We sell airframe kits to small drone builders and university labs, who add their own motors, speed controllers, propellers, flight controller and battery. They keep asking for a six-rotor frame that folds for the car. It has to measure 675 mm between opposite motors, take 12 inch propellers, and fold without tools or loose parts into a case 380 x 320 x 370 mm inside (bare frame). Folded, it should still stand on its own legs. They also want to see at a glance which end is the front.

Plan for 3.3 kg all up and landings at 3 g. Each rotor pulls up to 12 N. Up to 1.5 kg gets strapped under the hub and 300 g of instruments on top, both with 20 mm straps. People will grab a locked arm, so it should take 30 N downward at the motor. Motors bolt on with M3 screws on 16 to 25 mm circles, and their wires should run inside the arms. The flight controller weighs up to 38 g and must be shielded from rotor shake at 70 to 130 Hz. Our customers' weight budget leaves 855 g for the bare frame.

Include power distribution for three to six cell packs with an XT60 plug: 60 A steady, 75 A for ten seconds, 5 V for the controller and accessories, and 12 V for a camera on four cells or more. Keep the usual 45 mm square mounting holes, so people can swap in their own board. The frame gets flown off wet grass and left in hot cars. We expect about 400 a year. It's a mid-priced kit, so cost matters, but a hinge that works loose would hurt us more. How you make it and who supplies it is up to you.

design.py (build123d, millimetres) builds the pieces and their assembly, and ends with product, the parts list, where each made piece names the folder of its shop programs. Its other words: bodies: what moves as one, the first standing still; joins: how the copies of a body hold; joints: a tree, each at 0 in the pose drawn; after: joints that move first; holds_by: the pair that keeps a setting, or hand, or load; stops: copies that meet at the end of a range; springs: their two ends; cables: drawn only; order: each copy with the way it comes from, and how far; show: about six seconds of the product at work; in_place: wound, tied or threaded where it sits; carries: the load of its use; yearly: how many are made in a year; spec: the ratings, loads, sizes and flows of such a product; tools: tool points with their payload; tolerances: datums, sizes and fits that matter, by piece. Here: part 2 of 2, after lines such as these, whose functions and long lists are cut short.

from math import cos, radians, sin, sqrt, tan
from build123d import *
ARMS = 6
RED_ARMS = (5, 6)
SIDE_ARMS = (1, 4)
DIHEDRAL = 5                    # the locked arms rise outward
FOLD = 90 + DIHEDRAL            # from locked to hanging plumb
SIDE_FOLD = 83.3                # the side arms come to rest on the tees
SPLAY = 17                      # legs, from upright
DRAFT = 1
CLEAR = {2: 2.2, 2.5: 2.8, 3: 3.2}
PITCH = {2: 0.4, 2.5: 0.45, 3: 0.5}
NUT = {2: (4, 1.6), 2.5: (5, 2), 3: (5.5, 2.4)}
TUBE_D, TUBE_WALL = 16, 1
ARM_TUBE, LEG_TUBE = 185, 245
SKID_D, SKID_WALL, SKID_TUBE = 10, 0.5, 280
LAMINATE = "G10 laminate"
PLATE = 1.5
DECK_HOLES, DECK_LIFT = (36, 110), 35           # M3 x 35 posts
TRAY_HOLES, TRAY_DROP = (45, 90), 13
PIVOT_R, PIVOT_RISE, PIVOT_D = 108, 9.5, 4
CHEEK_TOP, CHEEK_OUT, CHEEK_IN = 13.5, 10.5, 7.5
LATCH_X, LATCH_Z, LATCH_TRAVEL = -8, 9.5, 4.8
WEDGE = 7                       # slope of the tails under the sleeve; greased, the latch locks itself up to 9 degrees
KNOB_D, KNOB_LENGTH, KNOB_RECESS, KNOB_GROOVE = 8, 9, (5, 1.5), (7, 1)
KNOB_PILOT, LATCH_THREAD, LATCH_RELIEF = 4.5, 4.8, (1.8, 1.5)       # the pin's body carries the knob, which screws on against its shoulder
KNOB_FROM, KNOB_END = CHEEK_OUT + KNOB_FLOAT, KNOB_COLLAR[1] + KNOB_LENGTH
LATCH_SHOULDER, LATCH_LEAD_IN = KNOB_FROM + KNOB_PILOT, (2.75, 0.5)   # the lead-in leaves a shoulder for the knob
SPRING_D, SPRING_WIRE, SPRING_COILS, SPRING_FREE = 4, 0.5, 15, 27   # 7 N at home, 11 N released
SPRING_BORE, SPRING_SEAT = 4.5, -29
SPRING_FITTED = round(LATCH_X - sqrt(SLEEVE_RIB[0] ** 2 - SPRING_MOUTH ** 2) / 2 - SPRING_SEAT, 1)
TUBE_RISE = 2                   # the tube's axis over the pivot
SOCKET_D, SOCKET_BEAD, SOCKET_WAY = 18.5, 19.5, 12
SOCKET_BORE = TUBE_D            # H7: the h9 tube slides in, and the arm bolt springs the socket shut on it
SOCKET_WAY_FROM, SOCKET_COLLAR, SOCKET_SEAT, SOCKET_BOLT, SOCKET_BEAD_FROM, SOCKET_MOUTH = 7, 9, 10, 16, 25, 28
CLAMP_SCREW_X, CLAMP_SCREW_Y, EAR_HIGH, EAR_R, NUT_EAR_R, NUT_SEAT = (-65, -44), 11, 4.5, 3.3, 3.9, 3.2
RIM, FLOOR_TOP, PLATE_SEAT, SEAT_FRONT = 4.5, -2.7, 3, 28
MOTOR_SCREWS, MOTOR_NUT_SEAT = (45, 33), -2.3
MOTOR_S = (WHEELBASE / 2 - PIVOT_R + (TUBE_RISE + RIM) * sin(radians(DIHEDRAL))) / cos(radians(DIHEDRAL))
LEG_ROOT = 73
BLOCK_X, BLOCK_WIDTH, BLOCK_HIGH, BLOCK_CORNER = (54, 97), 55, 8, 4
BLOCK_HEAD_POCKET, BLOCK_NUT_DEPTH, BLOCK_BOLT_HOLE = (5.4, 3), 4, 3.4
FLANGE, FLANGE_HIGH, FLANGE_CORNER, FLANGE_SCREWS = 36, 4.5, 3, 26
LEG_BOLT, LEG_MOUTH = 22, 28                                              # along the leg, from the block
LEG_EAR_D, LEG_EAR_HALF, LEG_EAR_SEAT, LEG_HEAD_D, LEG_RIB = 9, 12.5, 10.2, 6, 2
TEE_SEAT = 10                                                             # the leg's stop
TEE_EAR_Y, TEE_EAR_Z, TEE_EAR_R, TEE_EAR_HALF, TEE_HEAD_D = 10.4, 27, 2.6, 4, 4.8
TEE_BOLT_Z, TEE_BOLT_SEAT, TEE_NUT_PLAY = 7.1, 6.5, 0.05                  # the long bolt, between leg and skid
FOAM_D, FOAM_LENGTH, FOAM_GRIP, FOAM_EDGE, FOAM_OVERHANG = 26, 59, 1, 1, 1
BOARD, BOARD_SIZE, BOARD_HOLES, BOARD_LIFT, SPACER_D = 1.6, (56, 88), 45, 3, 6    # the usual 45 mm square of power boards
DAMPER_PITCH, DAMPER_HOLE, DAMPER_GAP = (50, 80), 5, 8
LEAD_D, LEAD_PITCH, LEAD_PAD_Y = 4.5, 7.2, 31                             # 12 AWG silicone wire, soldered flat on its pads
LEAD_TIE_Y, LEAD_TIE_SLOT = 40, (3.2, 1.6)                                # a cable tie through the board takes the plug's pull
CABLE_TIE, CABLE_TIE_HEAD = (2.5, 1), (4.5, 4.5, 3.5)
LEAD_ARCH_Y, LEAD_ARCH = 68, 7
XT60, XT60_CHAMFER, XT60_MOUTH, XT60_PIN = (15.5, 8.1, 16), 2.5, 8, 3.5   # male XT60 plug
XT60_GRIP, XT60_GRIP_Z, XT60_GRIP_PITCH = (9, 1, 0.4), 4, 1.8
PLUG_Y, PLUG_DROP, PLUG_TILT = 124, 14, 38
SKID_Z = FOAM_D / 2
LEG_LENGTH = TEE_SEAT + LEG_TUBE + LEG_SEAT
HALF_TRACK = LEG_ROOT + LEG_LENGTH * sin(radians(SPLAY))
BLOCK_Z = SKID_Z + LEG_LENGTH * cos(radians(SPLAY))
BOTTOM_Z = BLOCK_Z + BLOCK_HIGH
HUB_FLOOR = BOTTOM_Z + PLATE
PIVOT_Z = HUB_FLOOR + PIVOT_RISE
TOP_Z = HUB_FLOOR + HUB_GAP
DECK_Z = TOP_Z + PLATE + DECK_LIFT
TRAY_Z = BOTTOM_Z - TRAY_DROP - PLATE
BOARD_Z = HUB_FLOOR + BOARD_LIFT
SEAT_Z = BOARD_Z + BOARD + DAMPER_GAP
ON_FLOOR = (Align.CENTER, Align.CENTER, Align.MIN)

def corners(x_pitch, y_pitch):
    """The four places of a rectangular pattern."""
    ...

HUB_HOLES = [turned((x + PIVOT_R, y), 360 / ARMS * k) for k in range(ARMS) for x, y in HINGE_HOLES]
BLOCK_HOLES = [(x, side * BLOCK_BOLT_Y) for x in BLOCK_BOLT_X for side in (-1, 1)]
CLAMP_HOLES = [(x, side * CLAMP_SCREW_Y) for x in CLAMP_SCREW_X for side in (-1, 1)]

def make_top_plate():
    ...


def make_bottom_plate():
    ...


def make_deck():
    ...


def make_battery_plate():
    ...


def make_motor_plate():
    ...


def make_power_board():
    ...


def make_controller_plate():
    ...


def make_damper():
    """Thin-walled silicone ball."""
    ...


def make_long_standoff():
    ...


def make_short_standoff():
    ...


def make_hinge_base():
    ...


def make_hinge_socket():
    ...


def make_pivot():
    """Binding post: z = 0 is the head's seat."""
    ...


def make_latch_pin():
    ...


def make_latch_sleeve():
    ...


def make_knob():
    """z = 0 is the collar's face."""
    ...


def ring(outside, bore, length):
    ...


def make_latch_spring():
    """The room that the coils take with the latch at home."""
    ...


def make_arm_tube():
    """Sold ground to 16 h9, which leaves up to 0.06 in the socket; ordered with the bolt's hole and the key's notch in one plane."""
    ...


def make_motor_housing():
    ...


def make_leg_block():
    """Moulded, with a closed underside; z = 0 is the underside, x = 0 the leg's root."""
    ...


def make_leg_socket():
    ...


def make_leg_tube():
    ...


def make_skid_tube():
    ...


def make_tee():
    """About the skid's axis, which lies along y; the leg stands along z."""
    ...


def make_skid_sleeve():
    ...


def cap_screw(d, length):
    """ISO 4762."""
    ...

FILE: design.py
def dome_screw(d, length, cross=False):
    """ISO 7380 button head, or ISO 7045 pan head with a cross recess."""
    head, high, rim, crown, key = {(2.5, True): (5, 2.1, 0.9, 2.9, 2.6), (2.5, False): (4.7, 1.4, 0.25, 2.2, 1.5), (3, False): (5.7, 1.65, 0.3, 2.6, 2)}[d, cross]
    with BuildPart() as screw:
        with BuildSketch(Plane.XZ):
            with BuildLine():
                Polyline((crown / 2, high), (0, high), (0, -length), (d / 2, -length), (d / 2, 0), (head / 2, 0), (head / 2, rim))
                RadiusArc((head / 2, rim), (crown / 2, high), -head / 2)
            make_face()
        revolve(axis=Axis.Z)
        with BuildSketch(Plane.XY.offset(high)):
            if cross:
                Rectangle(key, key / 4)
                Rectangle(key / 4, key)
            else:
                RegularPolygon(key / 2, 6, major_radius=False)
        extrude(amount=-0.65 * high, mode=Mode.SUBTRACT)
    return screw.part


def hex_nut(d, insert=0):
    """ISO 4032, or ISO 10511 with the height of its nylon insert."""
    flats, high = NUT[d]
    with BuildPart() as nut:
        with BuildSketch():
            RegularPolygon(flats / 2, 6, major_radius=False)
        extrude(amount=high)
        if insert:
            with Locations((0, 0, high)):
                Cone(0.475 * flats, 0.4 * flats, insert, align=ON_FLOOR)
        Hole(d / 2)
    return nut.part


def make_battery_plug():
    """Male XT60: the wires enter at z = 0, the mouth opens toward +z."""
    width, thick, length = XT60
    with BuildPart() as plug:
        with BuildSketch() as outline:
            Rectangle(width, thick)
            chamfer(outline.vertices().group_by(Axis.X)[0], XT60_CHAMFER)
        extrude(amount=length)
        with BuildSketch(Plane.XY.offset(length)):
            add(outline.sketch)
            offset(amount=-0.8, kind=Kind.INTERSECTION)
            with GridLocations(LEAD_PITCH, 0, 2, 1):
                Circle(XT60_PIN / 2, mode=Mode.SUBTRACT)
        extrude(amount=-XT60_MOUTH, mode=Mode.SUBTRACT)
        # grip grooves in both faces
        across, wide, deep = XT60_GRIP
        with BuildSketch(Plane.YZ), Locations((0, XT60_GRIP_Z)), GridLocations(thick, XT60_GRIP_PITCH, 2, 3):
            Rectangle(2 * deep, wide)
        extrude(amount=across / 2, both=True, mode=Mode.SUBTRACT)
    return plug.part


def make_cable_tie():
    """Drawn tight round both wires and the board between its slots; z = 0 is the board's top."""
    (width, thick), span = CABLE_TIE, LEAD_PITCH + LEAD_D
    with BuildPart() as tie:
        with BuildSketch(Plane.XZ) as loop, Locations((0, (LEAD_D - BOARD) / 2)):
            Rectangle(span + 2 * thick, LEAD_D + BOARD + 2 * thick)
            Rectangle(span, LEAD_D + BOARD, mode=Mode.SUBTRACT)
            bottom, _, inner, outer = loop.vertices().group_by(Axis.Y)
            fillet(bottom, thick)
            fillet(outer, LEAD_D / 2 + thick)
            fillet(inner, LEAD_D / 2)
        extrude(amount=width / 2, both=True)
        with Locations((span / 2, 0, 0)):
            Box(*CABLE_TIE_HEAD, align=(Align.MIN, Align.CENTER, Align.MIN))
    return tie.part


# ---------------------------------------------------------------- places
FLIP = Rot(180, 0, 0)
TO_Y = {1: Rot(-90, 0, 0), -1: Rot(90, 0, 0)}       # turns z to +y or -y
TO_X = {1: Rot(0, 90, 0), -1: Rot(0, -90, 0)}
HINGES = [Rot(0, 0, 360 / ARMS * k) * Pos(PIVOT_R, 0, PIVOT_Z) for k in range(ARMS)]
LATCHES = [at * Pos(LATCH_X, 0, LATCH_Z) for at in HINGES]
SOCKETS = [at * Rot(0, -DIHEDRAL, 0) for at in HINGES]
MOUNTS = [at * Pos(MOTOR_S, 0, TUBE_RISE) for at in SOCKETS]
PIVOT_SIDES = (-1, -1, -1, 1, -1, -1)               # the side of each pivot's head
LEGS = [Rot(0, 0, 180 * k) * Pos(LEG_ROOT, 0, BLOCK_Z) for k in range(2)]
TEES = [Rot(0, 0, 180 * k) * Pos(HALF_TRACK, 0, SKID_Z) * Rot(0, -SPLAY, 0) for k in range(2)]
PLUG = Pos(0, PLUG_Y, BOTTOM_Z - PLUG_DROP) * Rot(-90 - PLUG_TILT, 0, 0)

if __name__ == "__main__":
    base, socket, pivot, pin, sleeve = make_hinge_base(), make_hinge_socket(), make_pivot(), make_latch_pin(), make_latch_sleeve()
    knob, spring, arm_tube, housing, motor_plate = make_knob(), make_latch_spring(), make_arm_tube(), make_motor_housing(), make_motor_plate()
    block, leg_socket, leg_tube, tee, skid, foam = make_leg_block(), make_leg_socket(), make_leg_tube(), make_tee(), make_skid_tube(), make_skid_sleeve()
    long_post, short_post, damper, spacer = make_long_standoff(), make_short_standoff(), make_damper(), ring(SPACER_D, CLEAR[3], BOARD_LIFT)
    hub_screw, motor_screw, tee_screw, tee_bolt = cap_screw(2.5, 6), cap_screw(2.5, 10), cap_screw(2, 10), cap_screw(2, 16)
    pivot_screw, arm_bolt, clamp_screw, flange_screw = dome_screw(2.5, 6, cross=True), dome_screw(2.5, 25), dome_screw(2.5, 10), dome_screw(2.5, 12)
    post_screw, board_screw, block_bolt, leg_bolt = dome_screw(3, 6), dome_screw(3, 10), dome_screw(3, 16), dome_screw(3, 25)
    nut_2, nut_25, nut_3, lock_25, lock_3 = hex_nut(2), hex_nut(2.5), hex_nut(3), hex_nut(2.5, 0.75), hex_nut(3, 1.6)
    board_holes, flange_holes = corners(BOARD_HOLES, BOARD_HOLES), corners(FLANGE_SCREWS, FLANGE_SCREWS)
    assembly = Compound(children=[
        Pos(0, 0, BOTTOM_Z) * make_bottom_plate(),  # Bottom plate-1
        Pos(0, 0, TOP_Z) * make_top_plate(),  # Top plate-1
        Pos(0, 0, DECK_Z) * make_deck(),  # Deck-1
        Pos(0, 0, TRAY_Z) * make_battery_plate(),  # Battery plate-1
        *[Pos(x, y, TOP_Z + PLATE) * long_post for x, y in corners(*DECK_HOLES)],  # Long standoff
        *[Pos(x, y, TRAY_Z + PLATE) * short_post for x, y in corners(*TRAY_HOLES)],  # Short standoff
        *[Pos(x, y, TOP_Z) * FLIP * post_screw for x, y in corners(*DECK_HOLES)],  # Standoff screw
        *[Pos(x, y, DECK_Z + PLATE) * post_screw for x, y in corners(*DECK_HOLES)],  # Standoff screw
        *[Pos(x, y, HUB_FLOOR) * post_screw for x, y in corners(*TRAY_HOLES)],  # Standoff screw
        *[Pos(x, y, TRAY_Z) * FLIP * post_screw for x, y in corners(*TRAY_HOLES)],  # Standoff screw
        *[Pos(x, y, BOTTOM_Z) * FLIP * hub_screw for x, y in HUB_HOLES],  # Hub screw
        *[Pos(x, y, TOP_Z + PLATE) * hub_screw for x, y in HUB_HOLES],  # Hub screw
        *[at * base for at in HINGES],  # Hinge base
        *[at * socket for at in SOCKETS],  # Hinge socket
        *[at * Pos(0, side * CHEEK_OUT, 0) * TO_Y[-side] * pivot for at, side in zip(HINGES, PIVOT_SIDES)],  # Pivot
        *[at * Pos(0, -side * CHEEK_OUT, 0) * TO_Y[-side] * pivot_screw for at, side in zip(HINGES, PIVOT_SIDES)],  # Pivot screw
        *[at * TO_Y[1] * pin for at in LATCHES],  # Latch pin
        *[at * TO_Y[1] * sleeve for at in LATCHES],  # Latch sleeve
        *[at * Pos(0, side * KNOB_FROM, 0) * TO_Y[side] * knob for at in LATCHES for side in (-1, 1)],  # Knob
        *[at * Pos(SPRING_SEAT, 0, LATCH_Z) * TO_X[1] * spring for at in HINGES],  # Latch spring
        *[at * Pos(SOCKET_SEAT, 0, TUBE_RISE) * arm_tube for at in SOCKETS],  # Arm tube
        *[at * Pos(SOCKET_BOLT, 0, TUBE_RISE + SOCKET_D / 2) * arm_bolt for at in SOCKETS],  # Arm bolt
        *[at * Pos(SOCKET_BOLT, 0, TUBE_RISE - SOCKET_D / 2) * FLIP * lock_25 for at in SOCKETS],  # Arm lock nut
        *[at * housing for k, at in enumerate(MOUNTS, 1) if k not in RED_ARMS],  # Black housing
        *[at * housing for k, at in enumerate(MOUNTS, 1) if k in RED_ARMS],  # Red housing
        *[at * Pos(0, 0, PLATE_SEAT) * motor_plate for at in MOUNTS],  # Motor plate
        *[at * Pos(x, y, EAR_HIGH) * clamp_screw for at in MOUNTS for x, y in CLAMP_HOLES],  # Clamp screw
        *[at * Pos(x, y, -NUT_SEAT) * FLIP * nut_25 for at in MOUNTS for x, y in CLAMP_HOLES],  # Clamp nut
        *[at * Pos(x, y, PLATE_SEAT + PLATE) * motor_screw for at in MOUNTS for x, y in corners(*MOTOR_SCREWS)],  # Motor plate screw
        *[at * Pos(x, y, MOTOR_NUT_SEAT) * FLIP * nut_25 for at in MOUNTS for x, y in corners(*MOTOR_SCREWS)],  # Motor plate nut
        *[at * block for at in LEGS],  # Leg block
        *[at * Pos(x - LEG_ROOT, y, 0) * FLIP * block_bolt for at in LEGS for x, y in BLOCK_HOLES],  # Block bolt
        *[at * Pos(x - LEG_ROOT, y, BLOCK_HIGH + PLATE) * lock_3 for at in LEGS for x, y in BLOCK_HOLES],  # Block lock nut
        *[at * leg_socket for at in LEGS],  # Leg socket
        *[at * Pos(x, y, (abs(y) - 1) * tan(radians(DRAFT)) - FLANGE_HIGH) * FLIP * flange_screw for at in LEGS for x, y in flange_holes],  # Flange screw
        *[at * Pos(x, y, BLOCK_HIGH - BLOCK_NUT_DEPTH) * lock_25 for at in LEGS for x, y in flange_holes],  # Flange nut
        *[at * Pos(0, 0, TEE_SEAT) * leg_tube for at in TEES],  # Leg tube
        *[at * Pos(0, -LEG_EAR_SEAT, LEG_LENGTH - LEG_BOLT) * TO_Y[-1] * leg_bolt for at in TEES],  # Leg bolt
        *[at * Pos(0, LEG_EAR_SEAT, LEG_LENGTH - LEG_BOLT) * TO_Y[1] * lock_3 for at in TEES],  # Leg lock nut
        *[at * tee for at in TEES],  # Tee
        *[at * Pos(TEE_EAR_HALF, side * TEE_EAR_Y, TEE_EAR_Z) * TO_X[1] * tee_screw for at in TEES for side in (-1, 1)],  # Tee screw
        *[at * Pos(TEE_BOLT_SEAT, 0, TEE_BOLT_Z) * TO_X[1] * tee_bolt for at in TEES],  # Tee bolt
        *[at * Pos(-TEE_EAR_HALF, side * TEE_EAR_Y, TEE_EAR_Z) * TO_X[-1] * nut_2 for at in TEES for side in (-1, 1)],  # Tee nut
        *[at * Pos(-TEE_BOLT_SEAT, 0, TEE_BOLT_Z) * TO_X[-1] * nut_2 for at in TEES],  # Tee nut
        *[at * skid for at in TEES],  # Skid tube
        *[at * Pos(0, side * (SKID_TUBE / 2 + FOAM_OVERHANG), 0) * TO_Y[-side] * foam for at in TEES for side in (-1, 1)],  # Skid sleeve
        Pos(0, 0, BOARD_Z) * make_power_board(),  # Power board-1
        *[Pos(x, y, HUB_FLOOR) * spacer for x, y in board_holes],  # Board spacer
        *[Pos(x, y, BOTTOM_Z) * FLIP * board_screw for x, y in board_holes],  # Board screw
        *[Pos(x, y, BOARD_Z + BOARD) * nut_3 for x, y in board_holes],  # Board nut
        *[Pos(x, y, BOARD_Z + BOARD) * damper for x, y in corners(*DAMPER_PITCH)],  # Damper
        Pos(0, 0, SEAT_Z) * make_controller_plate(),  # Controller plate-1
        PLUG * make_battery_plug(),  # Battery plug-1
        Pos(0, LEAD_TIE_Y, BOARD_Z + BOARD) * make_cable_tie(),  # Cable tie-1
    ])


# ---------------------------------------------------------------- product
def point(at, x=0, y=0, z=0):
    return [round(v, 3) for v in (at * Pos(x, y, z)).position]


def way(at, x=0, y=0, z=0):
    return [round(v, 5) for v in (at * Pos(x, y, z)).position - at.position]


def copies(name, first, count):
    return [f"{name}-{n}" for n in range(first, first + count)]


def four(name, k):
    return copies(name, 4 * k - 3, 4)


def housing_of(k):
    return f"Red housing-{RED_ARMS.index(k) + 1}" if k in RED_ARMS else f"Black housing-{k}"


def put(names, direction=None, travel=30):
    names = [names] if isinstance(names, str) else names
    return {"put": names, "from": direction, "travel": travel} if direction else {"put": names}

def arm_steps(k):
    """One arm, built aside: hinge, tube, housing and motor plate. The socket is pinned first; the sleeve then slides down the tails and closes the spring."""
    hinge, arm, side = HINGES[k - 1], SOCKETS[k - 1], PIVOT_SIDES[k - 1]
    out, up, down = way(arm, x=1), way(arm, z=1), way(arm, z=-1)
    slack = SPRING_FREE - SPRING_FITTED
    return [put(f"Hinge base-{k}"), put(f"Latch spring-{k}", way(hinge, x=1), 40),
            put(f"Hinge socket-{k}", out, 20), put(f"Pivot-{k}", way(hinge, y=side), 36), put(f"Pivot screw-{k}", way(hinge, y=-side), 20),
            {"put": [f"Latch sleeve-{k}"], "path": [way(hinge, x=slack, z=slack * tan(radians(WEDGE))), way(hinge, z=15)]},
            put(f"Latch pin-{k}", way(hinge, y=1), 40), put(f"Knob-{2 * k - 1}", way(hinge, y=-1), 12), put(f"Knob-{2 * k}", way(hinge, y=1), 12),
            put(f"Arm tube-{k}", out, 25), put(f"Arm bolt-{k}", up, 32), put(f"Arm lock nut-{k}", down, 12),
            put(housing_of(k), out, 40), put(four("Clamp nut", k), down, 12), put(four("Clamp screw", k), up, 20),
            put(f"Motor plate-{k}", up, 12), put(four("Motor plate nut", k), down, 12), put(four("Motor plate screw", k), up, 20)]


def leg_steps(k):
    """One leg, built aside from its block down to the skid."""
    leg = TEES[k - 1]
    return [put(f"Leg block-{k}"), put(four("Flange nut", k), UP, 10), put(f"Leg socket-{k}", DOWN, 10), put(four("Flange screw", k), DOWN, 14),
            put(f"Leg tube-{k}", way(leg, z=-1), 30), put(f"Leg lock nut-{k}", way(leg, y=1), 20), put(f"Leg bolt-{k}", way(leg, y=-1), 45),
            put(f"Tee-{k}", way(leg, z=-1), 25), put(f"Skid tube-{k}", way(leg, y=1), 170),
            put(copies("Tee screw", 2 * k - 1, 2) + [f"Tee bolt-{k}"], way(leg, x=1), 25), put(copies("Tee nut", 2 * k - 1, 2) + [f"Tee nut-{4 + k}"], way(leg, x=-1), 12),
            put(f"Skid sleeve-{2 * k - 1}", way(leg, y=-1), 65), put(f"Skid sleeve-{2 * k}", way(leg, y=1), 65)]


def made(folder, material, finish, **more):
    return {"folder": folder, "material": material, "finish": finish, **more}


def bought(name, finish="stainless steel"):
    return {"bought": name, "finish": finish}


def carbon_tube(d, wall, length, grams, *work):
    name = f"roll-wrapped 3K carbon fibre tube {d} x {d - 2 * wall:g} x {length}"
    return {"bought": ", ".join([name, *work]), "material": "carbon fibre", "finish": CARBON, "grams": grams}


def threads(d, male, *spans):
    return [{"male": male, "d": d, "pitch": PITCH[d], "from": [0, 0, a], "to": [0, 0, b]} for a, b in spans]


def lead(x, finish):
    """One wire of the battery lead: flat on its pad, under the cable tie, and in an arch clear of the rear notch to the plug."""
    top, aft = BOARD_Z + BOARD + LEAD_D / 2, [0, 1, 0]
    return {"d": LEAD_D, "finish": finish, "through": [
        ["frame", [x, LEAD_PAD_Y, top], aft], ["frame", [x, BOARD_SIZE[1] / 2, top], aft], ["frame", [x, LEAD_ARCH_Y, top + LEAD_ARCH], aft],
        ["frame", point(PLUG, x=x), way(PLUG, z=1)]]}


UP, DOWN = [0, 0, 1], [0, 0, -1]
THRUST = 12                     # newtons of one rotor at full throttle
LANDING = 100
NUMBERS = range(1, ARMS + 1)
CARBON, BLACK, RED, BLACK_STEEL = "#38393b plastic", "#232426 plastic", "#d8262c plastic", "blackened steel"
BLACK_ANODISED, RED_ANODISED = "#151517 anodised", "#b8141e anodised"
ALUMINIUM, NYLON = "aluminium 6061-T6", "PA6-GF30"
fold_of = lambda k: SIDE_FOLD if k in SIDE_ARMS else FOLD
all_latches = lambda value: {f"latch {k}": value for k in NUMBERS}

product = {
    "name": "Folding carbon hexacopter frame, 675 mm",
    "yearly": 400,
    "pieces": {
        "Bottom plate": made("bottom_plate", LAMINATE, CARBON),
        "Top plate": made("top_plate", LAMINATE, CARBON),
        "Deck": made("deck", LAMINATE, CARBON),
        "Battery plate": made("battery_plate", LAMINATE, CARBON),
        "Motor plate": made("motor_plate", LAMINATE, CARBON),
        "Controller plate": made("controller_plate", LAMINATE, BLACK),
        "Arm tube": carbon_tube(TUBE_D, TUBE_WALL, ARM_TUBE, 13.5, "ground h9", "drilled and notched"),
        "Leg tube": carbon_tube(TUBE_D, TUBE_WALL, LEG_TUBE, 17.9, "drilled"),
        "Skid tube": carbon_tube(SKID_D, SKID_WALL, SKID_TUBE, 6.5),
        "Long standoff": made("long_standoff", ALUMINIUM, RED_ANODISED),
        "Short standoff": made("short_standoff", ALUMINIUM, RED_ANODISED),
        "Hinge base": made("hinge_base", ALUMINIUM, BLACK_ANODISED),
        "Hinge socket": made("hinge_socket", ALUMINIUM, BLACK_ANODISED),
        "Pivot": made("pivot", "stainless steel 420", "stainless steel"),
        "Latch pin": made("latch_pin", "stainless steel 420", "stainless steel",
                          threads=threads(2.5, True, *[(s * (LATCH_SHOULDER + LATCH_RELIEF[1]), s * (LATCH_SHOULDER + LATCH_THREAD)) for s in (-1, 1)])),
        "Latch sleeve": made("latch_sleeve", "brass C360", "brass"),
        "Knob": made("knob", ALUMINIUM, RED_ANODISED, threads=threads(2.5, False, (KNOB_PILOT, KNOB_END - KNOB_RECESS[1]))),
        "Latch spring": made("latch_spring", "stainless steel 304", "stainless steel"),
        "Black housing": made("motor_housing", NYLON, BLACK),
        "Red housing": made("motor_housing", NYLON, RED),
        "Leg block": made("leg_block", NYLON, BLACK),
        "Leg socket": made("leg_socket", NYLON, BLACK),
        "Tee": made("tee", NYLON, BLACK),
        "Skid sleeve": made("skid_sleeve", "foam", "black foam", inside="red foam"),
        "Damper": made("damper", "silicone", "#4fb4dc rubber"),
        "Power board": made("power_board", "FR4", "black plastic"),
        "Standoff screw": bought("ISO7380 M3x6", BLACK_STEEL),
        "Hub screw": bought("ISO4762 M2.5x6", BLACK_STEEL),
        "Pivot screw": bought("ISO7045 M2.5x6"),
        "Arm bolt": bought("ISO7380 M2.5x25", BLACK_STEEL),
        "Arm lock nut": bought("ISO10511 M2.5", BLACK_STEEL),
        "Clamp screw": bought("ISO7380 M2.5x10"),
        "Clamp nut": bought("ISO4032 M2.5"),
        "Motor plate screw": bought("ISO4762 M2.5x10", BLACK_STEEL),
        "Motor plate nut": bought("ISO4032 M2.5"),
        "Block bolt": bought("ISO7380 M3x16"),
        "Block lock nut": bought("ISO10511 M3"),
        "Flange screw": bought("ISO7380 M2.5x12", "yellow zinc steel"),
        "Flange nut": bought("ISO10511 M2.5"),
        "Leg bolt": bought("ISO7380 M3x25", BLACK_STEEL),
        "Leg lock nut": bought("ISO10511 M3"),
        "Tee screw": bought("ISO4762 M2x10", BLACK_STEEL),
        "Tee bolt": bought("ISO4762 M2x16", BLACK_STEEL),
        "Tee nut": bought("ISO4032 M2", BLACK_STEEL),
        "Board screw": bought("ISO7380 M3x10"),
        "Board nut": bought("ISO4032 M3"),
        "Board spacer": {"bought": "nylon spacer 6 x 3.2 x 3", "material": "PA6", "finish": "white plastic"},
        "Battery plug": {"bought": "XT60 male plug 60 A", "material": "PA6", "finish": "#f2c230 plastic", "grams": 4},
        "Cable tie": {"bought": "cable tie 2.5 x 100", "material": "PA6", "finish": BLACK},
    },
    "bodies": {
        "frame": ["Bottom plate-1"],
        **{f"arm {k}": [f"Hinge socket-{k}", f"Arm tube-{k}", f"Arm bolt-{k}", f"Arm lock nut-{k}", housing_of(k), f"Motor plate-{k}",
                        *four("Clamp screw", k), *four("Clamp nut", k), *four("Motor plate screw", k), *four("Motor plate nut", k)] for k in NUMBERS},
        **{f"catch {k}": [f"Latch pin-{k}", f"Latch sleeve-{k}", *copies("Knob", 2 * k - 1, 2)] for k in NUMBERS},
    },
    "joins": [
        *[[housing_of(k), f"Arm tube-{k}", "clamp"] for k in NUMBERS],
        *[[f"Tee-{k}", f"{tube}-{k}", "clamp"] for k in (1, 2) for tube in ("Leg tube", "Skid tube")],
        *[[f"Skid sleeve-{n}", f"Skid tube-{(n + 1) // 2}", "press"] for n in range(1, 5)],
    ],
    "joints": [
        # home is where the sleeve wedges on the tails; with the arm down the latch runs on by LATCH_TAKE_UP to the slot's end
        *[{"name": f"latch {k}", "type": "slide", "on": "frame", "moves": f"catch {k}", "at": point(LATCHES[k - 1]), "axis": way(HINGES[k - 1], x=-1),
           "range": [0, LATCH_TRAVEL]} for k in NUMBERS],
        # all six hinges open to FOLD, but the legs stand in the way of the side arms; thrust bears on the cheeks' ends, the arm's weight on the latch
        *[{"name": f"fold {k}", "type": "hinge", "on": "frame", "moves": f"arm {k}", "at": point(HINGES[k - 1]), "axis": way(HINGES[k - 1], y=1),
           "range": [0, fold_of(k)], "after": {f"latch {k}": LATCH_TRAVEL}, "holds_by": [f"Latch sleeve-{k}", f"Hinge socket-{k}"]} for k in NUMBERS],
    ],
    "stops": [
        *[{"joint": f"latch {k}", "at": 0, "between": [f"Latch sleeve-{k}", f"Hinge socket-{k}"]} for k in NUMBERS],
        *[{"joint": f"latch {k}", "at": LATCH_TRAVEL, "between": [f"Latch pin-{k}", f"Hinge base-{k}"]} for k in NUMBERS],
        *[{"joint": f"fold {k}", "at": 0, "between": [f"Hinge socket-{k}", f"Hinge base-{k}"]} for k in NUMBERS],
        *[{"joint": f"fold {k}", "at": FOLD, "between": [f"Hinge socket-{k}", f"Hinge base-{k}"]} for k in NUMBERS if k not in SIDE_ARMS],
        *[{"joint": f"fold {k}", "at": SIDE_FOLD, "between": [housing_of(k), f"Tee-{n}"]} for n, k in enumerate(SIDE_ARMS, 1)],
    ],
    "springs": [{"copy": f"Latch spring-{k}", "from": ["frame", point(HINGES[k - 1], SPRING_SEAT, 0, LATCH_Z)],
                 "to": [f"catch {k}", point(HINGES[k - 1], SPRING_SEAT + SPRING_FITTED, 0, LATCH_Z)]} for k in NUMBERS],
    # Rails: battery, 3 to 6 cells (11.1 to 25.2 V), 60 A for good and 75 A for ten seconds, through the XT60 lead and the shunts to six pairs of pads
    # for the buyer's speed controllers. With 12 inch propellers a hover takes 29 A on three cells, 22 on four and 15 on six; full throttle takes
    # 60 A on three, where the motors' speed ends at 8 N a rotor, and for 12 N 72 A on four and 48 on six. The current signal reads to 120 A.
    # This rail has a suppressor and two damping capacitors, and no fuse, since the craft would fall if it blew.
    # Three step-down converters of 65 V, each behind its own fuse and proof against a short, give 5 V, 1 A for the flight controller alone,
    # 5 V, 1 A for accessories and 12 V, 1 A for a camera (from four cells up).
    # The frame is sold without motors, sensors or battery; their wires have a way through each hinge base, socket and tube. Pulling the plug cuts every rail.
    "cables": [lead(LEAD_PITCH / 2, "red rubber"), lead(-LEAD_PITCH / 2, "black rubber")],
    # Torques, beyond a lock nut's own drag: arm bolts 0.15 N m, which springs the socket onto its tube at two thirds of its yield; clamp and
    # motor plate screws 0.15 N m; flange screws and block bolts 0.1 N m.
    # The buyer's wires are soldered on before the controller plate and the top plate; their pads stay in reach through the top plate's opening.
    "order": [
        put("Bottom plate-1"),
        *[step for k in NUMBERS for step in ({"group": f"folding arm {k}", "steps": arm_steps(k)}, put(f"@folding arm {k}", UP, 30))],
        put(copies("Hub screw", 1, 4 * ARMS), DOWN, 12),
        *[step for k in (1, 2) for step in ({"group": f"leg {k}", "steps": leg_steps(k)}, put(f"@leg {k}", DOWN, 15))],
        put(copies("Block bolt", 1, 8), DOWN, 20), put(copies("Block lock nut", 1, 8), UP, 30),
        put(four("Short standoff", 1), DOWN, 15), put(four("Standoff screw", 3), UP, 12),
        put(four("Board spacer", 1), UP, 12), put("Power board-1", UP, 30), put(four("Board screw", 1), DOWN, 20), put(four("Board nut", 1), UP, 12),
        put("Battery plug-1", way(PLUG, z=1), 20), {"put": ["Cable tie-1"], "in_place": "tied"}, put(four("Damper", 1), UP, 15), put("Controller plate-1", UP, 20),
        put("Battery plate-1", DOWN, 15), put(four("Standoff screw", 4), DOWN, 12),
        {"group": "lid", "steps": [put("Top plate-1"), put(four("Long standoff", 1), UP, 10), put(four("Standoff screw", 1), DOWN, 12)]}, put("@lid", UP, 20),
        put(copies("Hub screw", 4 * ARMS + 1, 4 * ARMS), UP, 12), put("Deck-1", UP, 10), put(four("Standoff screw", 2), UP, 12),
    ],
    "show": [
        {"move": all_latches(LATCH_TRAVEL), "seconds": 0.6},
        {"move": {f"fold {k}": fold_of(k) for k in NUMBERS}, "seconds": 2},
        {"move": all_latches(0), "seconds": 0.4},
        {"move": all_latches(LATCH_TRAVEL), "seconds": 0.4},
        {"move": {f"fold {k}": 0 for k in NUMBERS}, "seconds": 2},
        {"move": all_latches(0), "seconds": 0.6},
    ],
    "tolerances": {"Hinge socket": {"features": [{"at": [SOCKET_BEAD_FROM, SOCKET_BORE / 2, TUBE_RISE], "size": "H7"}]}},
    "tools": [{"on": "Battery plate-1", "at": [0, 0, TRAY_Z], "payload_kg": 1.5}],
    "carries": [{"on": ["Battery plate-1"], "newtons": 15}],
    "spec": {"grams": 855, "volts": 22.2,
             "loads": [{"on": "Motor plate-1", "newtons": THRUST, "way": way(MOUNTS[0], z=1), "at": point(MOUNTS[0], z=RIM)},
                       {"on": "Top plate-1", "newtons": LANDING, "way": DOWN}]},
}
